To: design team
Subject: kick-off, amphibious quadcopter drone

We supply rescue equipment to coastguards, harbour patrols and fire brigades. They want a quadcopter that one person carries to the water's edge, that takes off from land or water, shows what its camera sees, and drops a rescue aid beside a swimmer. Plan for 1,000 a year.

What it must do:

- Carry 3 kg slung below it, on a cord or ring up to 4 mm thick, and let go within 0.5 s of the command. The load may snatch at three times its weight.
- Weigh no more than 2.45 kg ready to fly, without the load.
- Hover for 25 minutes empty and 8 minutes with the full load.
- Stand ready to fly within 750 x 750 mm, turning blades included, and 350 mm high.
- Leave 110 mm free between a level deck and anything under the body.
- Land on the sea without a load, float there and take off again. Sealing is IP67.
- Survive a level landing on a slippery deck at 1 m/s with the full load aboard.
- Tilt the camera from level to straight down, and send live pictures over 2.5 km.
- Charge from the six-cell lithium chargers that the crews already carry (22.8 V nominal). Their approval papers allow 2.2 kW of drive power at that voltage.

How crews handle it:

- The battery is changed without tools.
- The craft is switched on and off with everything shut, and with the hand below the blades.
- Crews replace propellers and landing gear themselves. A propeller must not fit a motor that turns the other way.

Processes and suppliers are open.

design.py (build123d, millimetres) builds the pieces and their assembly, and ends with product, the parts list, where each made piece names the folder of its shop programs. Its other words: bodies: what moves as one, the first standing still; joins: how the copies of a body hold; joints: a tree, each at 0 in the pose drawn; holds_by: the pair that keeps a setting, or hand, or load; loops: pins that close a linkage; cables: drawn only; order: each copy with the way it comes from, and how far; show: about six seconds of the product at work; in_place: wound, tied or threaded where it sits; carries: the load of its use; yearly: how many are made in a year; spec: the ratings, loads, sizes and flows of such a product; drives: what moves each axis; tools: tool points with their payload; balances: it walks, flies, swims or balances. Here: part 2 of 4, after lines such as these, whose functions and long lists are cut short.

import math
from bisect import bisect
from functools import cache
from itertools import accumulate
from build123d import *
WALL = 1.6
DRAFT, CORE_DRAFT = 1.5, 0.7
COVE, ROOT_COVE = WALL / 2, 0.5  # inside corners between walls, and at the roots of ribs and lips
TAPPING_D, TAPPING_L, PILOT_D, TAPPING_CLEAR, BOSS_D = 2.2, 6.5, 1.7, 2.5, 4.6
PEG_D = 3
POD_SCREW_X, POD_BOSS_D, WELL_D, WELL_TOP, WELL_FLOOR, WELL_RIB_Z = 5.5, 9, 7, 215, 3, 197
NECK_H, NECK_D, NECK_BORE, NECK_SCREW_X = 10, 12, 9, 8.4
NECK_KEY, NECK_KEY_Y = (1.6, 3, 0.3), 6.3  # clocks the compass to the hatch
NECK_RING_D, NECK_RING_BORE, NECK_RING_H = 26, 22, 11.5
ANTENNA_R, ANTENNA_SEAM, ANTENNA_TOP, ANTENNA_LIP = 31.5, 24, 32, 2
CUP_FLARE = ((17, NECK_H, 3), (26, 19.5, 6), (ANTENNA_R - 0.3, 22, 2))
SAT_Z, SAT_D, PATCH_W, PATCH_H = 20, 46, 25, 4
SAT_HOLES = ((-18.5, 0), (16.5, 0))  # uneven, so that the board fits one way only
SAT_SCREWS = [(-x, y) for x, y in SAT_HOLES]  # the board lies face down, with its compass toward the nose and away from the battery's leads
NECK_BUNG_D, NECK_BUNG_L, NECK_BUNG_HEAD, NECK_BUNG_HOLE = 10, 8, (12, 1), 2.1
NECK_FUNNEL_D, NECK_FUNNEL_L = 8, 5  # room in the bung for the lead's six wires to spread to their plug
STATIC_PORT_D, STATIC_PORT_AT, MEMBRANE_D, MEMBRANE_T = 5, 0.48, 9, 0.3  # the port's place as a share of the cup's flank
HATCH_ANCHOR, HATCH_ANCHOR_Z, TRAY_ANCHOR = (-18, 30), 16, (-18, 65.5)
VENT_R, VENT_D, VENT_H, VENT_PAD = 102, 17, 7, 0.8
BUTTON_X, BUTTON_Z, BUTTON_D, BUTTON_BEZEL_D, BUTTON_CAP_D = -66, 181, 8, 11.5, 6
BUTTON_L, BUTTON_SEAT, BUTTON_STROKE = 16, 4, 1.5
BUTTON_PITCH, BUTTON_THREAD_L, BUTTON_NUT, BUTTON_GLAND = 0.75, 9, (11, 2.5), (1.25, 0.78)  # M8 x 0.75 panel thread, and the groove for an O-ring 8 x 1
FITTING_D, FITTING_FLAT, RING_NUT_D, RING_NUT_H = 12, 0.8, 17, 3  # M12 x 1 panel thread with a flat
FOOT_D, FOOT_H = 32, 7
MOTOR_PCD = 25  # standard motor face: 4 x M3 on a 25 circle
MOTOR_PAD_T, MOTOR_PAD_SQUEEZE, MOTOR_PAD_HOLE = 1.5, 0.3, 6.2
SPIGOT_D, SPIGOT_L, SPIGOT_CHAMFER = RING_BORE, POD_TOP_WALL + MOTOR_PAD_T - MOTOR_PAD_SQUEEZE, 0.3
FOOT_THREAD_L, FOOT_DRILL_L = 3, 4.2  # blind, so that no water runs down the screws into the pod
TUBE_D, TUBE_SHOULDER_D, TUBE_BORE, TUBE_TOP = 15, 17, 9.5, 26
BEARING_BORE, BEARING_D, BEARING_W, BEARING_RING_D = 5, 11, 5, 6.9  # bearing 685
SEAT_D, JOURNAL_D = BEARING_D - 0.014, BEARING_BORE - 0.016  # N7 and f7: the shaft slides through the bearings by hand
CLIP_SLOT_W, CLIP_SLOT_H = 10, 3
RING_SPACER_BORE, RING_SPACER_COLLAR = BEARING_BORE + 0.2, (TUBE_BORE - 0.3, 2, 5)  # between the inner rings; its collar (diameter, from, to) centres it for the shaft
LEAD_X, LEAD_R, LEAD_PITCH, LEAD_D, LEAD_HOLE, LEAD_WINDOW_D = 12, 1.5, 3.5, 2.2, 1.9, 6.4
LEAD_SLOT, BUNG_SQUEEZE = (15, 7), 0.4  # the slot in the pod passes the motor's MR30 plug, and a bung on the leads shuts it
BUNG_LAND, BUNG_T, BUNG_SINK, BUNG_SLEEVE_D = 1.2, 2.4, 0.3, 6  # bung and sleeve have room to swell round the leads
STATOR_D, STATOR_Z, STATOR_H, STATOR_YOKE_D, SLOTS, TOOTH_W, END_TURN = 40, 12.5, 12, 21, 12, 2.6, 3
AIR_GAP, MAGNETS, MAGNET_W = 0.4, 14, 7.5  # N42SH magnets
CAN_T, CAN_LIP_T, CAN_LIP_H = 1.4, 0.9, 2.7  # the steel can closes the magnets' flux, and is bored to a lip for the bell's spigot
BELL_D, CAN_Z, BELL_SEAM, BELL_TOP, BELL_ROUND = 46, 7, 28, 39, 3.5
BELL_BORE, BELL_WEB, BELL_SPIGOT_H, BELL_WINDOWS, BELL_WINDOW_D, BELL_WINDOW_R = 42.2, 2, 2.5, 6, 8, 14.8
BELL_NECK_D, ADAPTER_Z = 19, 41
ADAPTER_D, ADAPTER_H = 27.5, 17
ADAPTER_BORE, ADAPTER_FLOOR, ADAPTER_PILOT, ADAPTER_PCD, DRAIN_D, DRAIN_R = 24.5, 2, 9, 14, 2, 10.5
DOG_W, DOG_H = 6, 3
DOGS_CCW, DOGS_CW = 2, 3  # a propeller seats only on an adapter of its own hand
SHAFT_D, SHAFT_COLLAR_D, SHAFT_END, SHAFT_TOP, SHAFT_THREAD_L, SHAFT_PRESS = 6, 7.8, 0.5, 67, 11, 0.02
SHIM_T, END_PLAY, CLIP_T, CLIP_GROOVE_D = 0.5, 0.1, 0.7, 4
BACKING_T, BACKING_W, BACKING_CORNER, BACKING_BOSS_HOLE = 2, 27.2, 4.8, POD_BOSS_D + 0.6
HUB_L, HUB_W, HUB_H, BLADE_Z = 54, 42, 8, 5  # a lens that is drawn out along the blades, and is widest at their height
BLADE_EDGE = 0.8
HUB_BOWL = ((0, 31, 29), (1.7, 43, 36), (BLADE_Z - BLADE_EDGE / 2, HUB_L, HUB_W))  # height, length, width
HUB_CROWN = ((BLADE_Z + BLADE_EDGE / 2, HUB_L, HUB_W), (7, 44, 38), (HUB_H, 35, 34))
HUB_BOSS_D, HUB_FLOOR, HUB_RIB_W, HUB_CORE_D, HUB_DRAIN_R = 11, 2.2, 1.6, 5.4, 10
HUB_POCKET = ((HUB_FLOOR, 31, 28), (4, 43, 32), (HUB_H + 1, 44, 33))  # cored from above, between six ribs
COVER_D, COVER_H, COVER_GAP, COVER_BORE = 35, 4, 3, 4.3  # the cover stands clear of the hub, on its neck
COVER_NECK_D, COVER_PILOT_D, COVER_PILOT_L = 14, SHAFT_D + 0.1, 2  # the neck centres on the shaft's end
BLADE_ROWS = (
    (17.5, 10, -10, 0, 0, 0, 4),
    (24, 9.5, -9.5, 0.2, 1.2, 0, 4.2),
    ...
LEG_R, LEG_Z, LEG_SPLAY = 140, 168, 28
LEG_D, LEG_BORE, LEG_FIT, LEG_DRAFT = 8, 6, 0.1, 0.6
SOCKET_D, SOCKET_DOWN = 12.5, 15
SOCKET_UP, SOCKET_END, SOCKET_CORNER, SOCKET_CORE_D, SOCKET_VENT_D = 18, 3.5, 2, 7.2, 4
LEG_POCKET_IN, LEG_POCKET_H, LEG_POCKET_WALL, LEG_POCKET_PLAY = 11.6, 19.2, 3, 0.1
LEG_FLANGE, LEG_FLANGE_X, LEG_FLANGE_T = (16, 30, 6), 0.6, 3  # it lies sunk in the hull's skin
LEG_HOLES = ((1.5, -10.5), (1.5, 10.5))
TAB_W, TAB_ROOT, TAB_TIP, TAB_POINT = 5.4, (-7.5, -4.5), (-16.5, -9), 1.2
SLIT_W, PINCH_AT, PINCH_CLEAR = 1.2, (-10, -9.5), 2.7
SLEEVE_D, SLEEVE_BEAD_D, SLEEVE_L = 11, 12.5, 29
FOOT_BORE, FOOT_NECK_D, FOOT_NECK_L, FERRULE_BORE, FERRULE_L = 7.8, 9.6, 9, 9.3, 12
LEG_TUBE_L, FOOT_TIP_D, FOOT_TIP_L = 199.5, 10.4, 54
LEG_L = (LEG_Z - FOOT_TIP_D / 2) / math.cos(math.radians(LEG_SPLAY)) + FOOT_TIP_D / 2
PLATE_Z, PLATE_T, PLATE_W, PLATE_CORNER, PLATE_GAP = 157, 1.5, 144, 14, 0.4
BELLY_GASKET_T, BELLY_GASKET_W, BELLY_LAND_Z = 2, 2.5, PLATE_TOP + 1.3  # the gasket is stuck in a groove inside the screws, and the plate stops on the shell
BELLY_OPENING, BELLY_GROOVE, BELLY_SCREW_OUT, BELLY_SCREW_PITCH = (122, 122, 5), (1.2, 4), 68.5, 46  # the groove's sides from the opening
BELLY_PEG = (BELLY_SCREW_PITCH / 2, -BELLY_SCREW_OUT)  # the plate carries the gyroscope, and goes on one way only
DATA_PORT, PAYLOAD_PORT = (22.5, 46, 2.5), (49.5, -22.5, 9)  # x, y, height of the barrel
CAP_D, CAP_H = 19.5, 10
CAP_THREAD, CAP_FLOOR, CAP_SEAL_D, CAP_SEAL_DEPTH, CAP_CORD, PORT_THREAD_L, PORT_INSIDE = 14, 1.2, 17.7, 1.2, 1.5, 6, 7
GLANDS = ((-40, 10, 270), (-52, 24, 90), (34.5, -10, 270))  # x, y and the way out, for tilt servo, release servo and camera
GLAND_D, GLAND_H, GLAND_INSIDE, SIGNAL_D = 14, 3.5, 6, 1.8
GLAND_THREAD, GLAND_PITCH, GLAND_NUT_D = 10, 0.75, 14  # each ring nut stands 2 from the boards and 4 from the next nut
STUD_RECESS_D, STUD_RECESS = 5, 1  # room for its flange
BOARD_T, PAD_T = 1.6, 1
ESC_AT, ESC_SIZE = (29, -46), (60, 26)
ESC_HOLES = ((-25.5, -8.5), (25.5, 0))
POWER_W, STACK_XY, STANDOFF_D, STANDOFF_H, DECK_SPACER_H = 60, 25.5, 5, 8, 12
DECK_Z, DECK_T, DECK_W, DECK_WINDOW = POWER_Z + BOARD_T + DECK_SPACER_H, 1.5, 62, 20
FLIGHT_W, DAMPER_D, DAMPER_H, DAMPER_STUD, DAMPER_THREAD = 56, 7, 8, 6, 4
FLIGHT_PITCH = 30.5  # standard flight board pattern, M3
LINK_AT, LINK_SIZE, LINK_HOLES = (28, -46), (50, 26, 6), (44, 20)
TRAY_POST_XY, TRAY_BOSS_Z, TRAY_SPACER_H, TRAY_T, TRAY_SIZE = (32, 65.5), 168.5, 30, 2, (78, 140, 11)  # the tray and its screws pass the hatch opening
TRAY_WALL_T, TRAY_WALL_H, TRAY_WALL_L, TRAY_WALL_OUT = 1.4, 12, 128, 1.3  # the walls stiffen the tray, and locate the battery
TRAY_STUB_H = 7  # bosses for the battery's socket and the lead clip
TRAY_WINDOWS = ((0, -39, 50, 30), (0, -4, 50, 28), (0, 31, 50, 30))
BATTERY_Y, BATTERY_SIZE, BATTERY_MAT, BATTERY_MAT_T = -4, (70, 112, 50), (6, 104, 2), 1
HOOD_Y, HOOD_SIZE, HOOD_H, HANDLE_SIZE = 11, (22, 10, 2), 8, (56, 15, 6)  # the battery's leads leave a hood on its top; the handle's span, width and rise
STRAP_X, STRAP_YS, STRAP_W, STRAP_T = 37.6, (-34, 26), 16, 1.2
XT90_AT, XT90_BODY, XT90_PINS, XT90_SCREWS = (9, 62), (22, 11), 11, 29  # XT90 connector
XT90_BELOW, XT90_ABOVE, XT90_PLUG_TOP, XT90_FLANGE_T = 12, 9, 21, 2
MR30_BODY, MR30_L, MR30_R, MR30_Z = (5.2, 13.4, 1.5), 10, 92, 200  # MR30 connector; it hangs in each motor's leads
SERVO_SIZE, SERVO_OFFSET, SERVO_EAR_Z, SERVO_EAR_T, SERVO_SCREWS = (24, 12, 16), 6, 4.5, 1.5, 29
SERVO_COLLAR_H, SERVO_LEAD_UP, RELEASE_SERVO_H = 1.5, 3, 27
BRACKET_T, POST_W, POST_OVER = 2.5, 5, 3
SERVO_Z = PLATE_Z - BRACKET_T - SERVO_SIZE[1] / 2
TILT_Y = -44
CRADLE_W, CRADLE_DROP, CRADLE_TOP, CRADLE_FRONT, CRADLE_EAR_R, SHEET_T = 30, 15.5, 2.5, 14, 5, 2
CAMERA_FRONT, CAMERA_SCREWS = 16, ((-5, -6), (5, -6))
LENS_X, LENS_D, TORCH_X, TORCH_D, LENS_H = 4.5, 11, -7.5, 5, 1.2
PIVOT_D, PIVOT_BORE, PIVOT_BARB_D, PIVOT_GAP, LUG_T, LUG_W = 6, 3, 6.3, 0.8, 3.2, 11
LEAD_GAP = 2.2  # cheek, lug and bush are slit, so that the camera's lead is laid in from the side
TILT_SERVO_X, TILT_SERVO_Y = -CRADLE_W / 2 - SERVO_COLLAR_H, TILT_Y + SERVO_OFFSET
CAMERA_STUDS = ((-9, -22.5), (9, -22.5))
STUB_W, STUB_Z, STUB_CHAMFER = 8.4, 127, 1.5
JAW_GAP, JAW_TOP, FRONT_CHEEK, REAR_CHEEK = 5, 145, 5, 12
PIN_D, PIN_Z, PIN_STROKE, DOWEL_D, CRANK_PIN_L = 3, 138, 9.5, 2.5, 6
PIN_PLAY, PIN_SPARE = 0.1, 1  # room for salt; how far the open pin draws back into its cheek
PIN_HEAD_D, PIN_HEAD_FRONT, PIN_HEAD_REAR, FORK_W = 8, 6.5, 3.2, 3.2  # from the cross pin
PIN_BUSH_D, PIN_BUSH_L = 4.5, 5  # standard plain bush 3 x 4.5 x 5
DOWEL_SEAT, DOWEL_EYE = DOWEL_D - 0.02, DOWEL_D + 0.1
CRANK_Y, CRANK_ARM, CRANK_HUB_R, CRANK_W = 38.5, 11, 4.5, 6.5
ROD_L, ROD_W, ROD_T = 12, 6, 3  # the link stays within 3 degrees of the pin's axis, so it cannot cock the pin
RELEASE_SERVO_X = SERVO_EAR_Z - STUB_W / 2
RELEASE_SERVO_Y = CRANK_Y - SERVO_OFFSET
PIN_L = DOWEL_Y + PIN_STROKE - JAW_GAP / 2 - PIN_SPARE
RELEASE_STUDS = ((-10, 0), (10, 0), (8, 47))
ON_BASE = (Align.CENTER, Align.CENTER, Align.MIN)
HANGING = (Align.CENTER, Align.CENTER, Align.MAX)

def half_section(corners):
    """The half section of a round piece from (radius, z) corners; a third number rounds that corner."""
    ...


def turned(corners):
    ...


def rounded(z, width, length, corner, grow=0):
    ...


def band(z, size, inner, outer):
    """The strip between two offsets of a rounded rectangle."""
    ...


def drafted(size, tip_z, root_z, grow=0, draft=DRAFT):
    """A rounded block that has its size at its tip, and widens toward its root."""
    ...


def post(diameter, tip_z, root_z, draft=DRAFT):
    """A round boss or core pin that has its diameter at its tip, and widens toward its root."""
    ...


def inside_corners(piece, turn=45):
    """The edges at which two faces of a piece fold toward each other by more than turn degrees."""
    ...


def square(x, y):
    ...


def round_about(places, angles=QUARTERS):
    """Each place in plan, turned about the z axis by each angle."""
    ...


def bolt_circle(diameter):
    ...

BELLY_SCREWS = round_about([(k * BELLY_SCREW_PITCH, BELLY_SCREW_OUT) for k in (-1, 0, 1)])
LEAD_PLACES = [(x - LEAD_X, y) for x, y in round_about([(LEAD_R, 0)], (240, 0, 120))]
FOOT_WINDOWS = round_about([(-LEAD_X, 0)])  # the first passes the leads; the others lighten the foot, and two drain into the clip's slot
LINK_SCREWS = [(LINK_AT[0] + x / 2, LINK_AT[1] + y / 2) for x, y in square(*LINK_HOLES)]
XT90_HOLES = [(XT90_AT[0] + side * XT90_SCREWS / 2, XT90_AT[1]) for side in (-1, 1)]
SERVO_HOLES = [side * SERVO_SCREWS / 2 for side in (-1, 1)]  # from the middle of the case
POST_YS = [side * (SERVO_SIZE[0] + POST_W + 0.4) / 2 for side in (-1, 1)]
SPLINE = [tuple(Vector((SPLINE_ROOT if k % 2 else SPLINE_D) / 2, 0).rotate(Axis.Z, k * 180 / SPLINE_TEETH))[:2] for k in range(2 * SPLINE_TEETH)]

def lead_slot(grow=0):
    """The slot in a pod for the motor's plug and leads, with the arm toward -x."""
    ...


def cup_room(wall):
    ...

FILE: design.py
def cup_moulding():
    lip = ANTENNA_R - WALL - 0.1
    with BuildPart() as room:
        add(cup_room(WALL))
        with Locations(*SAT_SCREWS):
            add(post(BOSS_D, SAT_Z, NECK_H), mode=Mode.SUBTRACT)
    with BuildPart() as cup:
        revolve(half_section([(0, NECK_H), *CUP_FLARE, (ANTENNA_R, ANTENNA_SEAM), (lip, ANTENNA_SEAM), (lip - 0.05, ANTENNA_SEAM + ANTENNA_LIP), (0, ANTENNA_SEAM + ANTENNA_LIP)]), axis=Axis.Z)
        add(room.part, mode=Mode.SUBTRACT)
        add(post(NECK_D - 0.2, -WALL, NECK_H, CORE_DRAFT))
        add(drafted((2 * NECK_SCREW_X + BOSS_D, BOSS_D, BOSS_D / 2 - 0.1), 0, NECK_H, draft=CORE_DRAFT))
        with Locations((0, NECK_KEY_Y)):
            add(drafted(NECK_KEY, -WALL, NECK_H, draft=CORE_DRAFT))
        add(post(NECK_BORE, -WALL, NECK_H + WALL, CORE_DRAFT), mode=Mode.SUBTRACT)
        with GridLocations(2 * NECK_SCREW_X, 0, 2, 1):
            add(post(PILOT_D - 0.1, TAPPING_L, 0, CORE_DRAFT), mode=Mode.SUBTRACT)
        with Locations(*SAT_SCREWS):
            add(post(PILOT_D - 0.1, SAT_Z + BOARD_T - TAPPING_L - 0.5, SAT_Z, CORE_DRAFT), mode=Mode.SUBTRACT)
    return cup.part


def static_port_plane():
    """On the rear of the cup's flank, where water runs off, with z pointing out and down."""
    low, high = (Vector(0, radius, z) for radius, z, _ in CUP_FLARE[:2])
    return Plane(low + (high - low) * STATIC_PORT_AT, z_dir=(high - low).rotate(Axis.X, -90))


def make_antenna_cup():
    with BuildPart() as cup:
        add(cup_moulding())
        with Locations(static_port_plane()):
            Hole(STATIC_PORT_D / 2, depth=2 * WALL)
    return cup.part


def make_port_membrane():
    """Stuck inside the cup, over the static port."""
    with BuildPart() as membrane:
        with Locations(static_port_plane()):
            Cylinder(MEMBRANE_D / 2, 3 * WALL, align=HANGING)
        add(cup_room(WALL + 0.02), mode=Mode.INTERSECT)
        add(cup_room(WALL + MEMBRANE_T), mode=Mode.SUBTRACT)
    return membrane.part


def make_neck_seal():
    """A bung that stays on the satellite lead; its head lies on the cup's floor."""
    (head, height), hole, shank = NECK_BUNG_HEAD, NECK_BUNG_HOLE / 2, NECK_BUNG_D / 2
    funnel = [(NECK_FUNNEL_D / 2, height), (hole, height - NECK_FUNNEL_L)]
    return turned([(hole, -NECK_BUNG_L), (NECK_BORE / 2 - 0.3, -NECK_BUNG_L), (shank, 1.5 - NECK_BUNG_L), (shank, 0), (head / 2, 0), (head / 2, height), *funnel])


def cap_body(wall=0):
    return turned([(0, ANTENNA_SEAM), (ANTENNA_R - wall, ANTENNA_SEAM), (ANTENNA_R - 0.3 - wall, ANTENNA_TOP - 1 - wall, 5 - wall), (ANTENNA_R / 2, ANTENNA_TOP - wall, 100), (0, ANTENNA_TOP - wall)])


def make_antenna_cap():
    with BuildPart() as cap:
        add(cap_body())
        add(cap_body(WALL), mode=Mode.SUBTRACT)
    return cap.part


def make_neck_ring():
    with BuildPart() as ring:
        Cylinder(NECK_RING_D / 2, NECK_RING_H, align=ON_BASE)
        Hole(NECK_RING_BORE / 2)
    return ring.part


# Motor

STATOR_SEAT_R = TUBE_D / 2 - 0.02
FOOT_OUTSIDE = [(FOOT_D / 2 - 0.2, 0), (FOOT_D / 2, 0.2), (FOOT_D / 2, FOOT_H - 0.5), (FOOT_D / 2 - 0.5, FOOT_H), (TUBE_SHOULDER_D / 2, FOOT_H, 0.5), (TUBE_SHOULDER_D / 2, STATOR_Z), (STATOR_SEAT_R, STATOR_Z), (STATOR_SEAT_R, TUBE_TOP - 0.4), (STATOR_SEAT_R - 0.4, TUBE_TOP)]
UPPER_SEAT = [(SEAT_D / 2 + 0.3, TUBE_TOP), (SEAT_D / 2, TUBE_TOP - 0.3), (SEAT_D / 2, TUBE_TOP - BEARING_W), (TUBE_BORE / 2, TUBE_TOP - BEARING_W)]
LOWER_SEAT = [(SEAT_D / 2 + 0.3, 0), (SEAT_D / 2, 0.3), (SEAT_D / 2, CLIP_SLOT_H + BEARING_W), (TUBE_BORE / 2, CLIP_SLOT_H + BEARING_W)]


def make_motor_foot():
    with BuildPart() as foot:
        revolve(half_section(FOOT_OUTSIDE + UPPER_SEAT + LOWER_SEAT[::-1]), axis=Axis.Z)
        Box(CLIP_SLOT_W, FOOT_D, CLIP_SLOT_H, align=ON_BASE, mode=Mode.SUBTRACT)
        with Locations(*FOOT_WINDOWS):
            Hole(LEAD_WINDOW_D / 2, depth=FOOT_H)
        with Locations(*bolt_circle(MOTOR_PCD)):
            Cylinder(SPIGOT_D / 2, SPIGOT_L, align=HANGING)
        chamfer(foot.edges().group_by(Axis.Z)[0], SPIGOT_CHAMFER)
        with Locations(*bolt_circle(MOTOR_PCD)):
            add(turned([(0, -SPIGOT_L), (1.5, -SPIGOT_L), (1.5, FOOT_THREAD_L), (1.25, FOOT_THREAD_L), (1.25, FOOT_DRILL_L), (0, FOOT_DRILL_L + 0.75)]), mode=Mode.SUBTRACT)
    return foot.part


def make_stator_core():
    shoe = STATOR_D / 2 - 1.3
    with BuildPart() as core:
        with BuildSketch():
            Circle(STATOR_D / 2)
            Circle(shoe, mode=Mode.SUBTRACT)
            with PolarLocations(shoe, SLOTS, start_angle=180 / SLOTS):
                Rectangle(4, 2, mode=Mode.SUBTRACT)
            with PolarLocations(0, SLOTS):
                Rectangle(shoe + 0.5, TOOTH_W, align=(Align.MIN, Align.CENTER))
            Circle(STATOR_YOKE_D / 2)
            Circle(TUBE_D / 2, mode=Mode.SUBTRACT)
        extrude(amount=STATOR_H)
    return core.part


def make_stator_winding():
    inner, outer = STATOR_YOKE_D / 2 + 0.8, STATOR_D / 2 - 1.8
    with BuildPart() as coil:
        with BuildSketch(Plane.YZ.offset(inner)):
            with Locations((0, STATOR_H / 2)):
                RectangleRounded(TOOTH_W + 3.2, STATOR_H + 2 * END_TURN - 1, 2.5)
                Rectangle(TOOTH_W, STATOR_H, mode=Mode.SUBTRACT)
        extrude(amount=outer - inner)
    with BuildPart() as winding:
        revolve(half_section([(inner - 1, -END_TURN), (inner + 2, -END_TURN), (inner + 2, -1.5), (inner - 1, -1.5)]), axis=Axis.Z)  # links between the coils
        with PolarLocations(0, SLOTS):
            add(coil.part)
    return winding.part


def make_magnet_ring():
    with BuildPart() as ring:
        Cylinder(BELL_D / 2, BELL_SEAM - CAN_Z, align=ON_BASE)
        with Locations((0, 0, BELL_SEAM - CAN_Z)):
            CounterBoreHole(BELL_D / 2 - CAN_T, BELL_D / 2 - CAN_LIP_T, CAN_LIP_H)
        with BuildSketch(Plane.XY.offset(STATOR_Z - CAN_Z - 0.5)):
            with PolarLocations(STATOR_D / 2 + AIR_GAP, MAGNETS):
                Rectangle(2, MAGNET_W, align=(Align.MIN, Align.CENTER))
        extrude(amount=STATOR_H + 1)
    return ring.part


BELL_SPIGOT_R, BELL_PILOT_R = BELL_D / 2 - CAN_LIP_T - 0.02, ADAPTER_PILOT / 2 - 0.02
BELL_RIM_Z, BELL_WEB_Z, BELL_PILOT_Z = BELL_SEAM - BELL_SPIGOT_H, BELL_TOP - BELL_WEB, ADAPTER_Z + ADAPTER_FLOOR - 0.5
BELL_SKIRT = [(BELL_SPIGOT_R - 0.3, BELL_RIM_Z), (BELL_SPIGOT_R, BELL_RIM_Z + 0.3), (BELL_SPIGOT_R, BELL_SEAM), (BELL_D / 2, BELL_SEAM)]
BELL_CROWN = [(BELL_D / 2, BELL_TOP, BELL_ROUND), (BELL_NECK_D / 2, BELL_TOP, 0.5), (BELL_NECK_D / 2, ADAPTER_Z), (BELL_PILOT_R, ADAPTER_Z), (BELL_PILOT_R, BELL_PILOT_Z - 0.3), (BELL_PILOT_R - 0.3, BELL_PILOT_Z)]
BELL_INSIDE = [(BELL_BORE / 2, BELL_RIM_Z), (BELL_BORE / 2, BELL_WEB_Z, 2), (SHAFT_D / 2 + 0.3, BELL_WEB_Z), (SHAFT_D / 2, BELL_WEB_Z + 0.3), (SHAFT_D / 2, BELL_PILOT_Z)]
BELL_VENTS = round_about([(BELL_WINDOW_R, 0)], range(0, 360, 360 // BELL_WINDOWS))


def make_motor_bell():
    with BuildPart() as bell:
        revolve(half_section(BELL_SKIRT + BELL_CROWN + BELL_INSIDE[::-1]), axis=Axis.Z)
        with Locations(*BELL_VENTS):
            Hole(BELL_WINDOW_D / 2, depth=ADAPTER_Z)
        with Locations(*bolt_circle(ADAPTER_PCD)):
            Hole(1.25, depth=ADAPTER_Z)
    return bell.part


RING_SPACER_R, RING_SPACER_L = BEARING_RING_D / 2 - 0.1, TUBE_TOP - CLIP_SLOT_H - 2 * BEARING_W


def make_bearing_spacer():
    diameter, low, high = RING_SPACER_COLLAR
    collar = [(RING_SPACER_R, low), (diameter / 2, low), (diameter / 2, high), (RING_SPACER_R, high)]
    return turned([(RING_SPACER_BORE / 2, 0), (RING_SPACER_R, 0), *collar, (RING_SPACER_R, RING_SPACER_L), (RING_SPACER_BORE / 2 + 0.3, RING_SPACER_L), (RING_SPACER_BORE / 2, RING_SPACER_L - 0.3)])


CLIP_Z = CLIP_SLOT_H - END_PLAY - SHIM_T - CLIP_T
SHAFT_JOURNAL = [(JOURNAL_D / 2 - 0.3, SHAFT_END), (JOURNAL_D / 2, SHAFT_END + 0.3), (JOURNAL_D / 2, TUBE_TOP), (BEARING_RING_D / 2 - 0.1, TUBE_TOP), (BEARING_RING_D / 2 - 0.1, BELL_WEB_Z - 2), (SHAFT_COLLAR_D / 2, BELL_WEB_Z - 1.4)]
SHAFT_HEAD = [(SHAFT_COLLAR_D / 2, BELL_WEB_Z), ((SHAFT_D + SHAFT_PRESS) / 2, BELL_WEB_Z), ((SHAFT_D + SHAFT_PRESS) / 2, BELL_PILOT_Z), (SHAFT_D / 2 - 0.03, BELL_PILOT_Z + 0.5), (SHAFT_D / 2 - 0.03, SHAFT_TOP - 0.3), (SHAFT_D / 2 - 0.33, SHAFT_TOP)]


def make_motor_shaft():
    bottom = SHAFT_TOP - SHAFT_THREAD_L
    with BuildPart() as shaft:
        revolve(half_section([(0, SHAFT_END), *SHAFT_JOURNAL, *SHAFT_HEAD, (2, SHAFT_TOP), (2, bottom), (1.65, bottom), (1.65, bottom - 2), (0, bottom - 3)]), axis=Axis.Z)
        with BuildSketch(Plane.XY.offset(CLIP_Z - 0.05)):
            Circle(BEARING_BORE)
            Circle(CLIP_GROOVE_D / 2, mode=Mode.SUBTRACT)
        extrude(amount=CLIP_T + 0.05, mode=Mode.SUBTRACT)
    return shaft.part


ADAPTER_OUTSIDE = [(ADAPTER_D / 2 - 0.5, 0), (ADAPTER_D / 2, 0.5), (ADAPTER_D / 2, ADAPTER_H - 0.2), (ADAPTER_D / 2 - 0.2, ADAPTER_H)]
ADAPTER_INSIDE = [(ADAPTER_BORE / 2 + 0.2, ADAPTER_H), (ADAPTER_BORE / 2, ADAPTER_H - 0.2), (ADAPTER_BORE / 2, ADAPTER_FLOOR, 0.5), (ADAPTER_PILOT / 2, ADAPTER_FLOOR), (ADAPTER_PILOT / 2, 0)]
DRAINS = [(0, -DRAIN_R), (0, DRAIN_R)]


def prop_adapter(dogs):
    with BuildPart() as adapter:
        revolve(half_section(ADAPTER_OUTSIDE + ADAPTER_INSIDE), axis=Axis.Z)
        with Locations((0, 0, ADAPTER_H)):
            with PolarLocations(ADAPTER_BORE / 2, dogs):
                Box(DOG_W, DOG_W, DOG_H, align=HANGING, mode=Mode.SUBTRACT)
        with Locations(*bolt_circle(ADAPTER_PCD)):
            Hole(1.35, depth=ADAPTER_FLOOR)
        with Locations(*DRAINS):
            Hole(DRAIN_D / 2, depth=ADAPTER_FLOOR)
    return adapter.part


def make_adapter_ccw():
    return prop_adapter(DOGS_CCW)


def make_adapter_cw():
    return prop_adapter(DOGS_CW)


COVER_TOP = COVER_GAP + COVER_H
COVER_UNDERSIDE = [(COVER_NECK_D / 2 - 0.3, 0), (COVER_NECK_D / 2, 0.3), (COVER_NECK_D / 2, COVER_GAP), (COVER_D / 2 - 0.3, COVER_GAP), (COVER_D / 2, COVER_GAP + 0.3)]
COVER_DOME = [(COVER_D / 2, COVER_TOP - 1.3, 1.5), (HUB_BOSS_D / 2, COVER_TOP)]
COVER_PILOT = [(COVER_PILOT_D / 2 + 0.3, 0), (COVER_PILOT_D / 2, 0.3), (COVER_PILOT_D / 2, COVER_PILOT_L), (COVER_BORE / 2, COVER_PILOT_L)]


def make_prop_cover():
    return turned([*COVER_UNDERSIDE, *COVER_DOME, (COVER_BORE / 2, COVER_TOP), *COVER_PILOT[::-1]])


def blade_chord(row):
    """The leading and the trailing edge of a counter-clockwise blade along +x."""
    radius, lead, trail, rise, pitch, *_ = row
    top = BLADE_Z + rise
    return Vector(radius, lead, top), Vector(radius, trail, top - (lead - trail) * math.tan(math.radians(pitch)))


def blade_line(row, side, share):
    """From the leading to the trailing edge: the camber line, with a share of the thickness laid to one side of it."""
    (lead, trail), (camber, thickness) = blade_chord(row), row[-2:]
    spots = ((0, 0, 0), (0.03, 0.3, 1.6), (0.5, 2.1, 1.05), (1, 0, 0))
    return Edge.make_bezier(*[lead + (trail - lead) * along + Vector(0, 0, arch * camber + side * BLADE_EDGE / 2 + share * (thickness - BLADE_EDGE) * swell) for along, arch, swell in spots])


def blade_section(row):
    back, face = blade_line(row, 1, 0.7), blade_line(row, -1, -0.3)
    return Face(Wire([back, Edge.make_line(back @ 1, face @ 1), face, Edge.make_line(face @ 0, back @ 0)]))


HUB_DRAINS = round_about([(HUB_DRAIN_R, 0)], range(30, 360, 60))


def hub_section(z, length, width):
    with BuildSketch(Plane.XY.offset(z)) as section:
        Ellipse(length / 2, width / 2)
    return section.sketch

@cache
def propeller_moulding(dogs):
    with BuildPart() as blade:
        loft([blade_section(row) for row in BLADE_ROWS])
    with BuildPart() as pockets:
        loft([hub_section(*row) for row in HUB_POCKET], ruled=True)
        add(post(HUB_BOSS_D, HUB_H + 1, HUB_FLOOR), mode=Mode.SUBTRACT)
        with PolarLocations(0, 3):
            add(drafted((HUB_L, HUB_RIB_W, 0.5), HUB_H + 1, HUB_FLOOR, draft=1), mode=Mode.SUBTRACT)
    with BuildPart() as propeller:
        for rows in (HUB_BOWL, (HUB_BOWL[-1], HUB_CROWN[0]), HUB_CROWN):
            loft([hub_section(*row) for row in rows])
        add(post(HUB_CORE_D, 0, HUB_H, CORE_DRAFT), mode=Mode.SUBTRACT)
        with PolarLocations(0, 2):
            add(blade.part)
        add(pockets.part, mode=Mode.SUBTRACT)
        # The dogs take the torque from the adapter's notches
        with PolarLocations(ADAPTER_BORE / 2, dogs):
            Box(2.6, DOG_W - 0.25, DOG_H - 0.3, align=HANGING)
    return propeller.part


def drilled_propeller(dogs):
    with BuildPart() as propeller:
        add(propeller_moulding(dogs))
        Hole(SHAFT_D / 2, depth=HUB_H)
        with Locations(*HUB_DRAINS):
            Hole(DRAIN_D / 2, depth=HUB_FLOOR + 1)
    return propeller.part


def make_propeller_ccw():
    return drilled_propeller(DOGS_CCW)


def make_propeller_cw():
    with BuildPart() as propeller:
        add(drilled_propeller(DOGS_CW))
        mirror(about=Plane.XZ, mode=Mode.REPLACE)
    return propeller.part


def make_motor_seal():
    """A bung that stays on the motor's leads, shut in between the foot and the backing plate; its sleeve lines their way through the foot."""
    with BuildPart() as seal:
        extrude(lead_slot(BUNG_SQUEEZE), -BUNG_LAND)
        loft([Pos(0, 0, -BUNG_LAND) * lead_slot(BUNG_SQUEEZE), Pos(0, 0, -BUNG_T) * lead_slot(-BUNG_SQUEEZE)])
        with Locations((-LEAD_X, 0)):
            Cylinder(BUNG_SLEEVE_D / 2, FOOT_H + 2 * BUNG_SINK, align=ON_BASE)
        with Locations(*LEAD_PLACES):
            Hole(LEAD_HOLE / 2)
    return seal.part


def backing_corners():
    """The outline of the backing plate and its pad as (x, y, radius); the notch takes the leads from the side."""
    half, notch = BACKING_W / 2, LEAD_WINDOW_D / 2
    return [(x, y, BACKING_CORNER) for x, y in square(half, half)] + [(-half, notch, 0.5), (notch - LEAD_X, notch, notch - 0.5), (notch - LEAD_X, -notch, notch - 0.5), (-half, -notch, 0.5)]


def backing(thickness, hole):
    with BuildPart() as plate:
        with BuildSketch() as plan:
            Polygon(*[corner[:2] for corner in backing_corners()], align=None)
            for x, y, radius in backing_corners():
                fillet(plan.vertices().sort_by_distance((x, y, 0))[0], radius)
            with Locations(*bolt_circle(MOTOR_PCD)):
                Circle(hole / 2, mode=Mode.SUBTRACT)
            with Locations((POD_SCREW_X, 0)):
                Circle(BACKING_BOSS_HOLE / 2, mode=Mode.SUBTRACT)
        extrude(amount=thickness)
    return plate.part


def make_backing_plate():
    return backing(BACKING_T, 3.2)


def make_motor_pad():
    return backing(MOTOR_PAD_T, MOTOR_PAD_HOLE)


# Legs

LEG_PAD_PLANE = Plane(Rot(0, LEG_SPLAY, 0))
LEG_TUBE_TOP = SOCKET_UP - SOCKET_END


FLANGE_DROP = LEG_FLANGE_T / math.cos(math.radians(LEG_SPLAY))
FLANGE_HEEL = LEG_PAD_PLANE.from_local_coords((LEG_FLANGE_X - LEG_FLANGE[0] / 2, 0, 0)) - Vector(0, 0, FLANGE_DROP / 2)
TAB_BACK = [(FLANGE_HEEL.X, FLANGE_HEEL.Z), TAB_ROOT, TAB_TIP]


def socket_stub():
    """What stands in the hull's pocket: round outboard and square inboard, with an upright flat at its top."""
    middle = LEG_PAD_PLANE.offset(-LEG_FLANGE_T / 2)
    with BuildPart() as stub:
        with BuildSketch(Plane.XY.offset(-SOCKET_D / 2)) as section:
            Circle(SOCKET_D / 2)
            Rectangle(SOCKET_D / 2, SOCKET_D, align=(Align.MAX, Align.CENTER))
            fillet(section.vertices().sort_by(Axis.X)[:2], SOCKET_CORNER)
        extrude(amount=SOCKET_UP + SOCKET_D / 2, taper=LEG_DRAFT)
        split(bisect_by=middle)
        split(bisect_by=Plane(LEG_PAD_PLANE.location * Pos(-LEG_POCKET_IN, 0) * Rot(0, 90 + CORE_DRAFT, 0)))
    return stub.part


def socket_moulding():
    (tip_x, tip_z), inside = TAB_TIP, -(SOCKET_D + LEG_D) / 4
    with BuildPart() as tab:
        with BuildSketch(Plane.XZ):
            Polygon(*TAB_BACK, (tip_x, tip_z - TAB_POINT), (inside, -SOCKET_DOWN), (inside, FLANGE_HEEL.Z - 1), align=None)
        extrude(amount=TAB_W, both=True)
        add(drafted((-3 * tip_x, TAB_W, 0.1), -SOCKET_DOWN, SOCKET_UP, draft=LEG_DRAFT), mode=Mode.INTERSECT)
    with BuildPart() as socket:
        with BuildSketch(LEG_PAD_PLANE):
            with Locations((LEG_FLANGE_X, 0)):
                RectangleRounded(*LEG_FLANGE)
        extrude(amount=FLANGE_DROP, dir=(0, 0, -1))
        add(socket_stub())
        add(post(SOCKET_D - 0.3, -SOCKET_DOWN, SOCKET_D / 2, LEG_DRAFT).split(LEG_PAD_PLANE.offset(-LEG_FLANGE_T / 2), Keep.BOTTOM))
        add(tab.part)
        with Locations((tip_x, 0)):
            add(drafted((-2 * tip_x, SLIT_W, 0.1), TAB_ROOT[1], -SOCKET_DOWN, draft=LEG_DRAFT), mode=Mode.SUBTRACT)
        add(post(SOCKET_CORE_D, LEG_TUBE_TOP, -SOCKET_DOWN, LEG_DRAFT), mode=Mode.SUBTRACT)
        add(post(SOCKET_VENT_D, SOCKET_UP, LEG_TUBE_TOP, LEG_DRAFT), mode=Mode.SUBTRACT)
    return socket.part


def make_leg_socket():
    bore = (LEG_D + LEG_FIT) / 2
    with BuildPart() as socket:
        add(socket_moulding())
        add(turned([(0, -SOCKET_DOWN), (bore + 0.4, -SOCKET_DOWN), (bore, 0.4 - SOCKET_DOWN), (bore, LEG_TUBE_TOP), (0, LEG_TUBE_TOP + 0.6 * bore)]), mode=Mode.SUBTRACT)
        with Locations(LEG_PAD_PLANE):
            with Locations(*LEG_HOLES):
                Hole(1.7, depth=LEG_FLANGE_T + 1)
        with Locations(Plane.XZ):
            with Locations(PINCH_AT):
                Hole(PINCH_CLEAR / 2)
    return socket.part


def make_leg_tube():
    with BuildPart() as tube:
        Cylinder(LEG_D / 2, LEG_TUBE_L, align=HANGING)
        Hole(LEG_BORE / 2)
    return tube.part


def make_leg_sleeve():
    with BuildPart() as sleeve:
        revolve(half_section([(0, 0), (SLEEVE_BEAD_D / 2, 0), (SLEEVE_BEAD_D / 2, 2), (SLEEVE_D / 2 + 0.25, 3.5), (SLEEVE_D / 2 - 0.05, SLEEVE_L, 0.4), (0, SLEEVE_L)]), axis=Axis.Z)
        add(post(LEG_D + LEG_FIT, SLEEVE_L, 0, LEG_DRAFT), mode=Mode.SUBTRACT)
        add(post(FERRULE_BORE - 0.1, FERRULE_L, 0, LEG_DRAFT), mode=Mode.SUBTRACT)
        chamfer(sleeve.edges().group_by(Axis.Z)[0].sort_by(SortBy.RADIUS)[0], 0.3)
    return sleeve.part


def make_foot():
    with BuildPart() as foot:
        Cylinder(FOOT_TIP_D / 2, FOOT_TIP_L - FOOT_TIP_D / 2, align=HANGING)
        with Locations((0, 0, FOOT_TIP_D / 2 - FOOT_TIP_L)):
            Sphere(FOOT_TIP_D / 2)
        Cylinder(FOOT_NECK_D / 2, FOOT_NECK_L, align=ON_BASE)
        chamfer(foot.edges().group_by(Axis.Z)[-1], 0.3)
        with Locations((0, 0, FOOT_NECK_L)):
            Hole(FOOT_BORE / 2, depth=FOOT_NECK_L + LEG_TUBE_L - LEG_TUBE_TOP - LEG_L + FOOT_TIP_L)
    return foot.part


# Belly


def keyed_section(diameter, play=0):
    """The section of a panel fitting's shank; the flat keeps it from turning."""
    with BuildSketch() as section:
        Circle(diameter / 2 + play)
        with Locations((diameter / 2 - FITTING_FLAT + play, 0)):
            Rectangle(diameter, diameter, align=(Align.MIN, Align.CENTER), mode=Mode.SUBTRACT)
    return section.sketch


def make_belly_plate():
    with BuildPart() as plate:
        with BuildSketch():
            RectangleRounded(PLATE_W, PLATE_W, PLATE_CORNER)
            with Locations(*BELLY_SCREWS):
                Circle(1.45, mode=Mode.SUBTRACT)
            with Locations(BELLY_PEG):
                Circle(PEG_D / 2 + 0.2, mode=Mode.SUBTRACT)
            with Locations(DATA_PORT[:2], PAYLOAD_PORT[:2]):
                add(keyed_section(FITTING_D, 0.1), mode=Mode.SUBTRACT)
            with Locations(*[Pos(x, y) * Rot(0, 0, angle) for x, y, angle in GLANDS]):
                add(keyed_section(GLAND_THREAD, 0.1), mode=Mode.SUBTRACT)
        extrude(amount=PLATE_T)
    return plate.part


BELLY_GASKET_EDGES = [(sum(BELLY_GROOVE) + side * BELLY_GASKET_W) / 2 for side in (-1, 1)]


def make_belly_gasket():
    with BuildPart() as gasket:
        extrude(band(0, BELLY_OPENING, *BELLY_GASKET_EDGES), BELLY_GASKET_T)
    return gasket.part


CAP_OUTSIDE = [(CAP_D / 2 - 0.8, -CAP_H), (CAP_D / 2, 0.8 - CAP_H), (CAP_D / 2, -0.2), (CAP_D / 2 - 0.2, 0)]
CAP_THREAD_END = PORT_THREAD_L + 1


def make_port_cap():
    core = CAP_THREAD / 2 - 0.5
    inside = [(CAP_SEAL_D / 2, 0), (CAP_SEAL_D / 2, -CAP_SEAL_DEPTH), (CAP_THREAD / 2, -CAP_SEAL_DEPTH), (CAP_THREAD / 2, -CAP_THREAD_END), (core, -CAP_THREAD_END), (core, CAP_FLOOR - CAP_H), (0, CAP_FLOOR - CAP_H)]
    return turned([(0, -CAP_H), *CAP_OUTSIDE, *inside])


def servo_posts(middle_y, top_x):
    """The two posts that a servo's ears are screwed to, in plan."""
    with BuildSketch() as posts:
        with Locations(*[(top_x - SERVO_EAR_Z / 2, middle_y + y) for y in POST_YS]):
            Rectangle(SERVO_EAR_Z, POST_W)
    return posts.sketch


POST_DROP = PLATE_Z - SERVO_Z + POST_OVER
LUG_X = CRADLE_W / 2 + PIVOT_GAP
LUG_DROP = PLATE_Z - SERVO_Z + LUG_W / 2


def camera_bracket_plan():
    left, right = TILT_SERVO_X - SERVO_EAR_Z, LUG_X + LUG_T
    front, rear = TILT_SERVO_Y + SERVO_HOLES[0] - POST_W, CAMERA_STUDS[0][1] + POST_W
    with BuildSketch() as plan:
        with Locations(((left + right) / 2, (front + rear) / 2)):
            RectangleRounded(right - left, rear - front, 2)
    return plan.sketch


def make_camera_bracket():
    with BuildPart() as bracket:
        extrude(camera_bracket_plan(), -BRACKET_T)
        extrude(servo_posts(TILT_SERVO_Y, TILT_SERVO_X), -POST_DROP)
        with Locations((LUG_X + LUG_T / 2, TILT_Y)):
            Box(LUG_T, LUG_W, LUG_DROP, align=HANGING)
        with Locations((LUG_X + LUG_T / 2, TILT_Y, SERVO_Z - PLATE_Z)):
            Box(LUG_T, LEAD_GAP, LUG_W / 2, align=HANGING, mode=Mode.SUBTRACT)
        with Locations(*CAMERA_STUDS):
            CounterBoreHole(1.6, STUD_RECESS_D / 2, STUD_RECESS)
        with Locations(Plane.YZ.offset(TILT_SERVO_X)):
            with Locations(*[(TILT_SERVO_Y + hole, SERVO_Z - PLATE_Z) for hole in SERVO_HOLES]):
                Hole(1, depth=SERVO_EAR_Z)
        with Locations(Plane.YZ.offset(LUG_X + LUG_T)):
            with Locations((TILT_Y, SERVO_Z - PLATE_Z)):
                Hole(PIVOT_D / 2, depth=LUG_T)
    return bracket.part


def cradle_cheek():
    """A cheek seen from the right, down to the underside of the cradle."""
    with BuildSketch() as cheek:
        Polygon((-CRADLE_FRONT, -CRADLE_DROP), (CRADLE_EAR_R, -CRADLE_DROP), (CRADLE_EAR_R, CRADLE_EAR_R), (-CRADLE_EAR_R, CRADLE_EAR_R), (-CRADLE_FRONT, CRADLE_TOP), align=None)
        top = cheek.vertices().sort_by(Axis.Y)[2:].sort_by(Axis.X)
        fillet(top[2], CRADLE_EAR_R)
        fillet(cheek.vertices().sort_by_distance((-CRADLE_FRONT, CRADLE_TOP, 0))[0], 2)
    return cheek.sketch


def make_camera_cradle():
    with BuildPart() as cradle:
        with BuildSketch(Plane.XZ):
            with Locations((0, CRADLE_W / 2 - CRADLE_DROP)):
                RectangleRounded(CRADLE_W, CRADLE_W, 2 * SHEET_T)
                RectangleRounded(CRADLE_W - 2 * SHEET_T, CRADLE_W - 2 * SHEET_T, SHEET_T, mode=Mode.SUBTRACT)
        extrude(amount=CRADLE_FRONT + 1, both=True)
        extrude(Plane.YZ * cradle_cheek(), CRADLE_W, both=True, mode=Mode.INTERSECT)
        with BuildSketch(Plane.YZ):
            Circle(PIVOT_D / 2)
            Rectangle(LEAD_GAP, 2 * CRADLE_EAR_R, align=(Align.CENTER, Align.MIN))
        extrude(amount=CRADLE_W, mode=Mode.SUBTRACT)
        with BuildSketch(Plane.YZ):
            Polygon(*SPLINE, align=None)
        extrude(amount=-CRADLE_W, mode=Mode.SUBTRACT)
        with Locations(*[(x, y, -CRADLE_DROP) for x, y in CAMERA_SCREWS]):
            Hole(1.1, depth=SHEET_T)
    return cradle.part


PIVOT_L = SHEET_T + PIVOT_GAP + LUG_T
# The barb opens behind the lug, and keeps the bush in
PIVOT_NOSE = [(PIVOT_D / 2 - 0.35, -PIVOT_L), (PIVOT_D / 2 - 0.05, 0.3 - PIVOT_L), (PIVOT_D / 2 - 0.05, -LUG_T - PIVOT_GAP + 0.1), (PIVOT_BARB_D / 2, -LUG_T - 0.25), (PIVOT_BARB_D / 2, -LUG_T - 0.05)]
PIVOT_SEAT = [(PIVOT_D / 2 + 0.02, -LUG_T - 0.05), (PIVOT_D / 2 + 0.02, 0)]
PIVOT_FLANGE = [(PIVOT_D / 2 + 0.9, 0), (PIVOT_D / 2 + 0.9, 1.2)]


def make_pivot_bush():
    with BuildPart() as bush:
        revolve(half_section([(PIVOT_BORE / 2, -PIVOT_L), *PIVOT_NOSE, *PIVOT_SEAT, *PIVOT_FLANGE, (PIVOT_BORE / 2, 1.2)]), axis=Axis.Z)
        Box(PIVOT_D, LEAD_GAP, 3 * PIVOT_L, align=(Align.MIN, Align.CENTER, Align.CENTER), mode=Mode.SUBTRACT)
    return bush.part


STUB_FRONT, STUB_REAR = -JAW_GAP / 2 - FRONT_CHEEK, JAW_GAP / 2 + REAR_CHEEK
STUB_HEEL = RELEASE_SERVO_Y + POST_YS[0] + POST_W / 2
PIN_BUSH_YS = (STUB_FRONT, JAW_GAP / 2, STUB_REAR - PIN_BUSH_L)


def release_frame_plan():
    (wing, _), (tail, tail_y) = RELEASE_STUDS[1:]
    edge, rear = wing + 4, tail_y + POST_W
    with BuildSketch() as plan:
        Polygon((-edge, STUB_FRONT), (edge, STUB_FRONT), (edge, -STUB_FRONT), (tail + 4, rear), (-STUB_W / 2, rear), (-STUB_W / 2, STUB_REAR), (-edge, -STUB_FRONT), align=None)
        fillet([corner for corner in plan.vertices() if corner.Y != STUB_REAR], 1.5)
        fillet(plan.vertices().sort_by_distance((-STUB_W / 2, STUB_REAR, 0))[0], 7)
    return plan.sketch


def make_release_frame():
    with BuildPart() as frame:
        extrude(release_frame_plan(), -BRACKET_T)
        extrude(servo_posts(RELEASE_SERVO_Y, RELEASE_SERVO_X), -POST_DROP)
        with Locations((0, (STUB_FRONT + STUB_HEEL) / 2)):
            Box(STUB_W, STUB_HEEL - STUB_FRONT, POST_DROP, align=HANGING)
        with Locations((0, (STUB_FRONT + STUB_REAR) / 2)):
            Box(STUB_W, STUB_REAR - STUB_FRONT, PLATE_Z - STUB_Z, align=HANGING)
        chamfer(frame.edges().filter_by(Axis.Y).group_by(Axis.Z)[0], STUB_CHAMFER)
        with Locations((0, 0, JAW_TOP - PLATE_Z)):
            Box(STUB_W, JAW_GAP, JAW_TOP - STUB_Z, align=HANGING, mode=Mode.SUBTRACT)
        with Locations(*RELEASE_STUDS):
            CounterBoreHole(1.6, STUD_RECESS_D / 2, STUD_RECESS)
        with Locations(Plane.YZ.offset(RELEASE_SERVO_X)):
            with Locations(*[(RELEASE_SERVO_Y + hole, SERVO_Z - PLATE_Z) for hole in SERVO_HOLES]):
                Hole(1, depth=SERVO_EAR_Z)
        with Locations(Plane.XZ):
            with Locations((0, PIN_Z - PLATE_Z)):
                Hole(PIN_BUSH_D / 2)
    return frame.part


PIN_OUTSIDE = [(PIN_D / 2 - 0.5, -PIN_L), ((PIN_D - PIN_PLAY) / 2, 0.8 - PIN_L), ((PIN_D - PIN_PLAY) / 2, -PIN_HEAD_FRONT, 0.4), (PIN_HEAD_D / 2 - 0.3, -PIN_HEAD_FRONT), (PIN_HEAD_D / 2, 0.3 - PIN_HEAD_FRONT), (PIN_HEAD_D / 2, PIN_HEAD_REAR)]
FORK_DEPTH = ROD_W / 2 + 0.2  # from the cross pin to where the fork's round end begins


def make_release_pin():
    with BuildPart() as pin:
        revolve(half_section([(0, -PIN_L), *PIN_OUTSIDE, (0, PIN_HEAD_REAR)]), axis=Axis.Z)
        with BuildSketch(Plane.XZ):
            SlotCenterToCenter(2 * FORK_DEPTH, FORK_W, rotation=90)
        extrude(amount=PIN_HEAD_D, both=True, mode=Mode.SUBTRACT)
        with Locations(Plane.YZ):
            Hole(DOWEL_SEAT / 2)
    return pin.part


def link_outline():
    with BuildSketch() as outline:
        with Locations((ROD_L / 2, 0)):
            SlotCenterToCenter(ROD_L, ROD_W)
    return outline.sketch


def make_release_link():
    with BuildPart() as link:
        extrude(link_outline(), ROD_T)
        with Locations((0, 0), (ROD_L, 0)):
            Hole(DOWEL_EYE / 2)
    return link.part


def crank_outline():
    with BuildSketch() as outline:
        Circle(CRANK_HUB_R)
        with Locations((0, -CRANK_ARM / 2)):
            SlotCenterToCenter(CRANK_ARM, CRANK_W, rotation=90)
        fillet(outline.vertices().sort_by_distance((0, -CRANK_HUB_R, 0))[:2], 3)
    return outline.sketch


def make_release_crank():
    with BuildPart() as crank:
        with BuildSketch():
            add(crank_outline())
            Polygon(*SPLINE, align=None, mode=Mode.SUBTRACT)
            with Locations((0, -CRANK_ARM)):
                Circle(DOWEL_SEAT / 2, mode=Mode.SUBTRACT)
        extrude(amount=SHEET_T)
    return crank.part


# Boards, deck and tray


def flat_piece(size, thickness, holes, diameter):
    with BuildPart() as piece:
        with BuildSketch():
            RectangleRounded(*size)
            with Locations(*holes):
                Circle(diameter / 2, mode=Mode.SUBTRACT)
        extrude(amount=thickness)
    return piece.part


def make_speed_controller():
    return flat_piece((*ESC_SIZE, 2), BOARD_T, ESC_HOLES, 3.2)


def make_thermal_pad():
    return flat_piece((*ESC_SIZE, 2), PAD_T, ESC_HOLES, STUD_RECESS_D)


def make_power_board():
    return flat_piece((POWER_W, POWER_W, 3), BOARD_T, square(STACK_XY, STACK_XY), 3.2)


def make_flight_board():
    return flat_piece((FLIGHT_W, FLIGHT_W, 3), BOARD_T, square(FLIGHT_PITCH / 2, FLIGHT_PITCH / 2), 3.2)


def make_satellite_board():
    with BuildPart() as board:
        Cylinder(SAT_D / 2, BOARD_T, align=ON_BASE)
        with Locations(*SAT_HOLES):
            Hole(TAPPING_CLEAR / 2)
    return board.part


def make_deck():
    """It carries the link module's heat to the spacers, and so to the belly plate."""
    half, (x, y), (length, width, _) = DECK_W / 2, LINK_AT, LINK_SIZE
    left, right, front, rear = x - length / 2 - 1, x + length / 2 + 1, y - width / 2 - 1, y + width / 2
    with BuildPart() as deck:
        with BuildSketch() as plan:
            Polygon((-half, half), (-half, -half), (left, -half), (left, front), (right, front), (right, rear + 1), (half, rear + 1), (half, half), align=None)
            fillet(plan.vertices(), 3)
            RectangleRounded(DECK_WINDOW, DECK_WINDOW, 4, mode=Mode.SUBTRACT)
        extrude(amount=DECK_T)
        with Locations(*square(STACK_XY, STACK_XY), *square(FLIGHT_PITCH / 2, FLIGHT_PITCH / 2)):
            Hole(1.7)
        with Locations(*LINK_SCREWS):
            Hole(1.2)
    return deck.part


def make_battery_tray():
    side_wall, end_wall = (size / 2 + TRAY_WALL_OUT for size in BATTERY_SIZE[:2])
    with BuildPart() as tray:
        extrude(rounded(0, *TRAY_SIZE, TRAY_T), TRAY_T)
        with GridLocations(2 * side_wall, 0, 2, 1):
            add(drafted((TRAY_WALL_T, TRAY_WALL_L, 0.5), TRAY_T + TRAY_WALL_H, TRAY_T, draft=1))
        with Locations((0, BATTERY_Y - end_wall), (0, BATTERY_Y + end_wall)):
            add(drafted((2 * side_wall, TRAY_WALL_T, 0.5), TRAY_T + TRAY_WALL_H, TRAY_T, draft=1))
        fillet(inside_corners(tray.part), ROOT_COVE)
        with BuildSketch():
            RectangleRounded(*TRAY_SIZE)
            for x, y, width, length in TRAY_WINDOWS:
                with Locations((x, y)):
                    RectangleRounded(width, length, 4, mode=Mode.SUBTRACT)
            with Locations(*[(side * (STRAP_X + STRAP_T), y) for side in (-1, 1) for y in STRAP_YS]):
                RectangleRounded(2 * STRAP_T + 0.4, STRAP_W + 4, 1, mode=Mode.SUBTRACT)
            # The battery's socket slides in from the rear, with its leads on
            with Locations((XT90_AT[0], XT90_AT[1] + XT90_BODY[1] / 2)):
                RectangleRounded(XT90_BODY[0] + 0.6, 2 * XT90_BODY[1] + 0.6, 2, mode=Mode.SUBTRACT)
        extrude(amount=TRAY_T + TRAY_WALL_H, mode=Mode.INTERSECT)
        with Locations(*square(*TRAY_POST_XY)):
            Hole(1.6)
        with Locations(*XT90_HOLES, TRAY_ANCHOR):
            add(post(BOSS_D + 0.4, TRAY_T + TRAY_STUB_H, TRAY_T))
            add(post(PILOT_D, TRAY_T, TRAY_T + TRAY_STUB_H, CORE_DRAFT), mode=Mode.SUBTRACT)
    return tray.part


def make_battery_pad():
    with BuildPart() as pad:
        extrude(rounded(0, *BATTERY_MAT), BATTERY_MAT_T)
    return pad.part


# Bought units


def make_servo_case(height):
    with BuildPart() as case:
        with Locations((SERVO_OFFSET, 0)):
            Box(*SERVO_SIZE[:2], height, align=HANGING)
            fillet(case.edges().filter_by(Axis.Z), 1)
            with Locations((0, 0, -SERVO_EAR_Z)):
                Box(SERVO_SCREWS + 4, SERVO_SIZE[1] - 4, SERVO_EAR_T, align=HANGING)
        with Locations(*[(SERVO_OFFSET + x, 0) for x in SERVO_HOLES]):
            Hole(1.1)
        Hole(2.05, depth=8)
    return case.part


def make_servo_output():
    with BuildPart() as output:
        revolve(half_section([(0, -7.9), (2, -7.9), (2, 0.05), (3.2, 0.05), (3.2, SERVO_COLLAR_H), (0, SERVO_COLLAR_H)]), axis=Axis.Z)
        with BuildSketch(Plane.XY.offset(SERVO_COLLAR_H)):
            Polygon(*SPLINE, align=None)
        extrude(amount=SHEET_T - 0.1)
        with Locations((0, 0, SERVO_COLLAR_H + SHEET_T)):
            Hole(1.5, depth=7)
    return output.part


CAMERA_FLOOR = SHEET_T - CRADLE_DROP
CAMERA_MIDDLE = (CAMERA_FLOOR + CRADLE_TOP) / 2
CAMERA_W = CRADLE_W - 2 * SHEET_T - 0.4


def make_camera():
    with BuildPart() as camera:
        with BuildSketch(Plane.XZ.offset(1 - CRADLE_EAR_R)):
            with Locations((0, CAMERA_MIDDLE)):
                RectangleRounded(CAMERA_W, CRADLE_TOP - CAMERA_FLOOR, SHEET_T)
        extrude(amount=CAMERA_FRONT + CRADLE_EAR_R - 1)
        with BuildSketch(Plane.XZ.offset(CAMERA_FRONT)):
            for x, diameter in ((LENS_X, LENS_D), (TORCH_X, TORCH_D)):
                with Locations((x, CAMERA_MIDDLE)):
                    Circle(diameter / 2 + 1)
                    Circle(diameter / 2, mode=Mode.SUBTRACT)
        extrude(amount=LENS_H)
        with Locations(*[(x, y, CAMERA_FLOOR) for x, y in CAMERA_SCREWS]):
            Hole(1, depth=4)
    return camera.part


def disc(diameter, height, bore=0):
    with BuildPart() as piece:
        Cylinder(diameter / 2, height, align=ON_BASE)
        if bore:
            Hole(bore / 2)
    return piece.part


def make_port(barrel):
    """A sealed panel socket that takes a threaded cap; its flange bears on z = 0."""
    mouth = -barrel - PORT_THREAD_L
    with BuildPart() as port:
        revolve(half_section([(0, 0), (CAP_D / 2 - 0.5, 0), (CAP_D / 2 - 0.5, -barrel), (CAP_THREAD / 2, -barrel), (CAP_THREAD / 2, mouth), (5, mouth), (5, mouth + 5), (0, mouth + 5)]), axis=Axis.Z)
        extrude(keyed_section(FITTING_D), PORT_INSIDE)
    return port.part


def make_penetrator():
    """Potted on its lead, which leaves the head toward +x."""
    with BuildPart() as penetrator:
        revolve(half_section([(0, 0), (GLAND_D / 2, 0), (GLAND_D / 2, -GLAND_H, 0.6), (0, -GLAND_H)]), axis=Axis.Z)
        extrude(keyed_section(GLAND_THREAD), GLAND_INSIDE)
    return penetrator.part


def make_ring_nut(diameter, bore):
    with BuildPart() as nut:
        add(disc(diameter, RING_NUT_H, bore))
        with PolarLocations(diameter / 2, 4):
            Box(2, 2.5, RING_NUT_H, align=ON_BASE, mode=Mode.SUBTRACT)
    return nut.part


VENT_GRIP = WALL + 2 * VENT_PAD
VENT_SHANK = VENT_GRIP + RING_NUT_H + 1


def make_vent():
    with BuildPart() as vent:
        revolve(half_section([(0, VENT_H), (VENT_D / 2, VENT_H, 3), (VENT_D / 2, 0), (FITTING_D / 2, 0), (FITTING_D / 2, -VENT_SHANK), (3, -VENT_SHANK), (3, 1), (0, 1)]), axis=Axis.Z)
        with Locations((0, 0, 1.5)):
            with PolarLocations(VENT_D / 2, 6):
                Box(5, 3.5, 3, align=ON_BASE, mode=Mode.SUBTRACT)
    return vent.part


def make_button():
    """Its bezel bears on z = 0, round the groove for the O-ring."""
    bore, barrel, (groove, depth), top = BUTTON_CAP_D / 2 + 0.05, BUTTON_D / 2, BUTTON_GLAND, 1.3
    bezel = [(bore, top), (BUTTON_BEZEL_D / 2, top, 0.5), (BUTTON_BEZEL_D / 2, 0), (barrel + groove, 0), (barrel + groove, depth), (barrel, depth)]
    return turned([(0, -BUTTON_SEAT), (bore, -BUTTON_SEAT), *bezel, (barrel, -BUTTON_THREAD_L), (barrel - 0.5, -BUTTON_THREAD_L), (barrel - 0.5, -BUTTON_L), (0, -BUTTON_L)])


def make_button_nut():
    with BuildPart() as nut:
        add(hexagon(*BUTTON_NUT))
        Hole(BUTTON_D / 2)
    return nut.part


def make_button_cap():
    return turned([(0, BUTTON_STROKE - BUTTON_SEAT), (BUTTON_CAP_D / 2, BUTTON_STROKE - BUTTON_SEAT), (BUTTON_CAP_D / 2, 1.8, 0.5), (0, 1.8)])


def make_link_module():
    with BuildPart() as module:
        extrude(rounded(0, *LINK_SIZE[:2], 2), LINK_SIZE[2])
        with Locations((0, 0, LINK_SIZE[2])):
            with GridLocations(0, 2, 1, 3):
                Box(LINK_SIZE[0] - 20, 1, 1.5, align=HANGING, mode=Mode.SUBTRACT)
        with GridLocations(*LINK_HOLES, 2, 2):
            Hole(1, depth=4.5)
    return module.part

def make_battery():
    """A cased pack, whose two leads run aft from a hood on its top."""
    with BuildPart() as battery:
        Box(*BATTERY_SIZE, align=ON_BASE)
        fillet(battery.edges(), 3)
        with BuildSketch(Plane.XY.offset(BATTERY_SIZE[2])):
            with Locations((XT90_AT[0], HOOD_Y - BATTERY_Y)):
                RectangleRounded(*HOOD_SIZE)
        extrude(amount=HOOD_H)
    return battery.part


def make_battery_handle():
    span, width, rise = HANDLE_SIZE
    with BuildPart() as handle:
        with BuildSketch(Plane.XZ):
            add(band(0, (span, 2 * rise, rise - 1), -STRAP_T, 0))
            split(bisect_by=Plane.XZ, keep=Keep.BOTTOM)
        extrude(amount=width / 2, both=True)
    return handle.part


def make_battery_strap():
    """It runs under the tray, outside its walls, and over the battery."""
    half, top = BATTERY_SIZE[0] / 2, TRAY_T + BATTERY_MAT_T + BATTERY_SIZE[2]
    side = [(STRAP_X, 0), (STRAP_X, TRAY_T + TRAY_WALL_H), (half, top)]
    with BuildSketch() as inside:
        Polygon(*side, *[(-x, z) for x, z in side[::-1]], align=None)
        fillet(inside.vertices().sort_by(Axis.Y)[2:], 3)
        fillet(inside.vertices().sort_by(Axis.Y)[:2], 0.3)
    with BuildPart() as strap:
        with BuildSketch(Plane.XZ):
            offset(inside.sketch, STRAP_T)
            add(inside.sketch, mode=Mode.SUBTRACT)
        extrude(amount=STRAP_W / 2, both=True)
    return strap.part


def make_battery_socket():
    """Its flange lies on the tray's bosses, under z = 0."""
    with BuildPart() as socket:
        extrude(rounded(-XT90_BELOW, *XT90_BODY, 2), XT90_BELOW + XT90_ABOVE)
        extrude(rounded(0, XT90_SCREWS + 6, XT90_BODY[1] + 3, 3), -XT90_FLANGE_T)
        extrude(rounded(0, *XT90_BODY, 2, -1.2), XT90_ABOVE, mode=Mode.SUBTRACT)
        with GridLocations(XT90_SCREWS, 0, 2, 1):
            Hole(TAPPING_CLEAR / 2)
        with GridLocations(XT90_PINS, 0, 2, 1):
            Cylinder(2.25, XT90_ABOVE - 1, align=ON_BASE)
    return socket.part


def make_battery_plug():
    with BuildPart() as plug:
        extrude(rounded(0, *XT90_BODY, 2, -1.25), XT90_ABOVE)
        extrude(rounded(XT90_ABOVE, *XT90_BODY, 2), XT90_PLUG_TOP - XT90_ABOVE)
        with GridLocations(XT90_PINS, 0, 2, 1):
            Hole(2.25, depth=XT90_ABOVE)
    return plug.part


def make_motor_plug():
    """Either half of a motor's connector, as far as it shows when mated."""
    with BuildPart() as plug:
        extrude(rounded(0, *MR30_BODY), MR30_L)
        with GridLocations(0, LEAD_PITCH, 1, 3):
            Hole(LEAD_D / 2)
    return plug.part
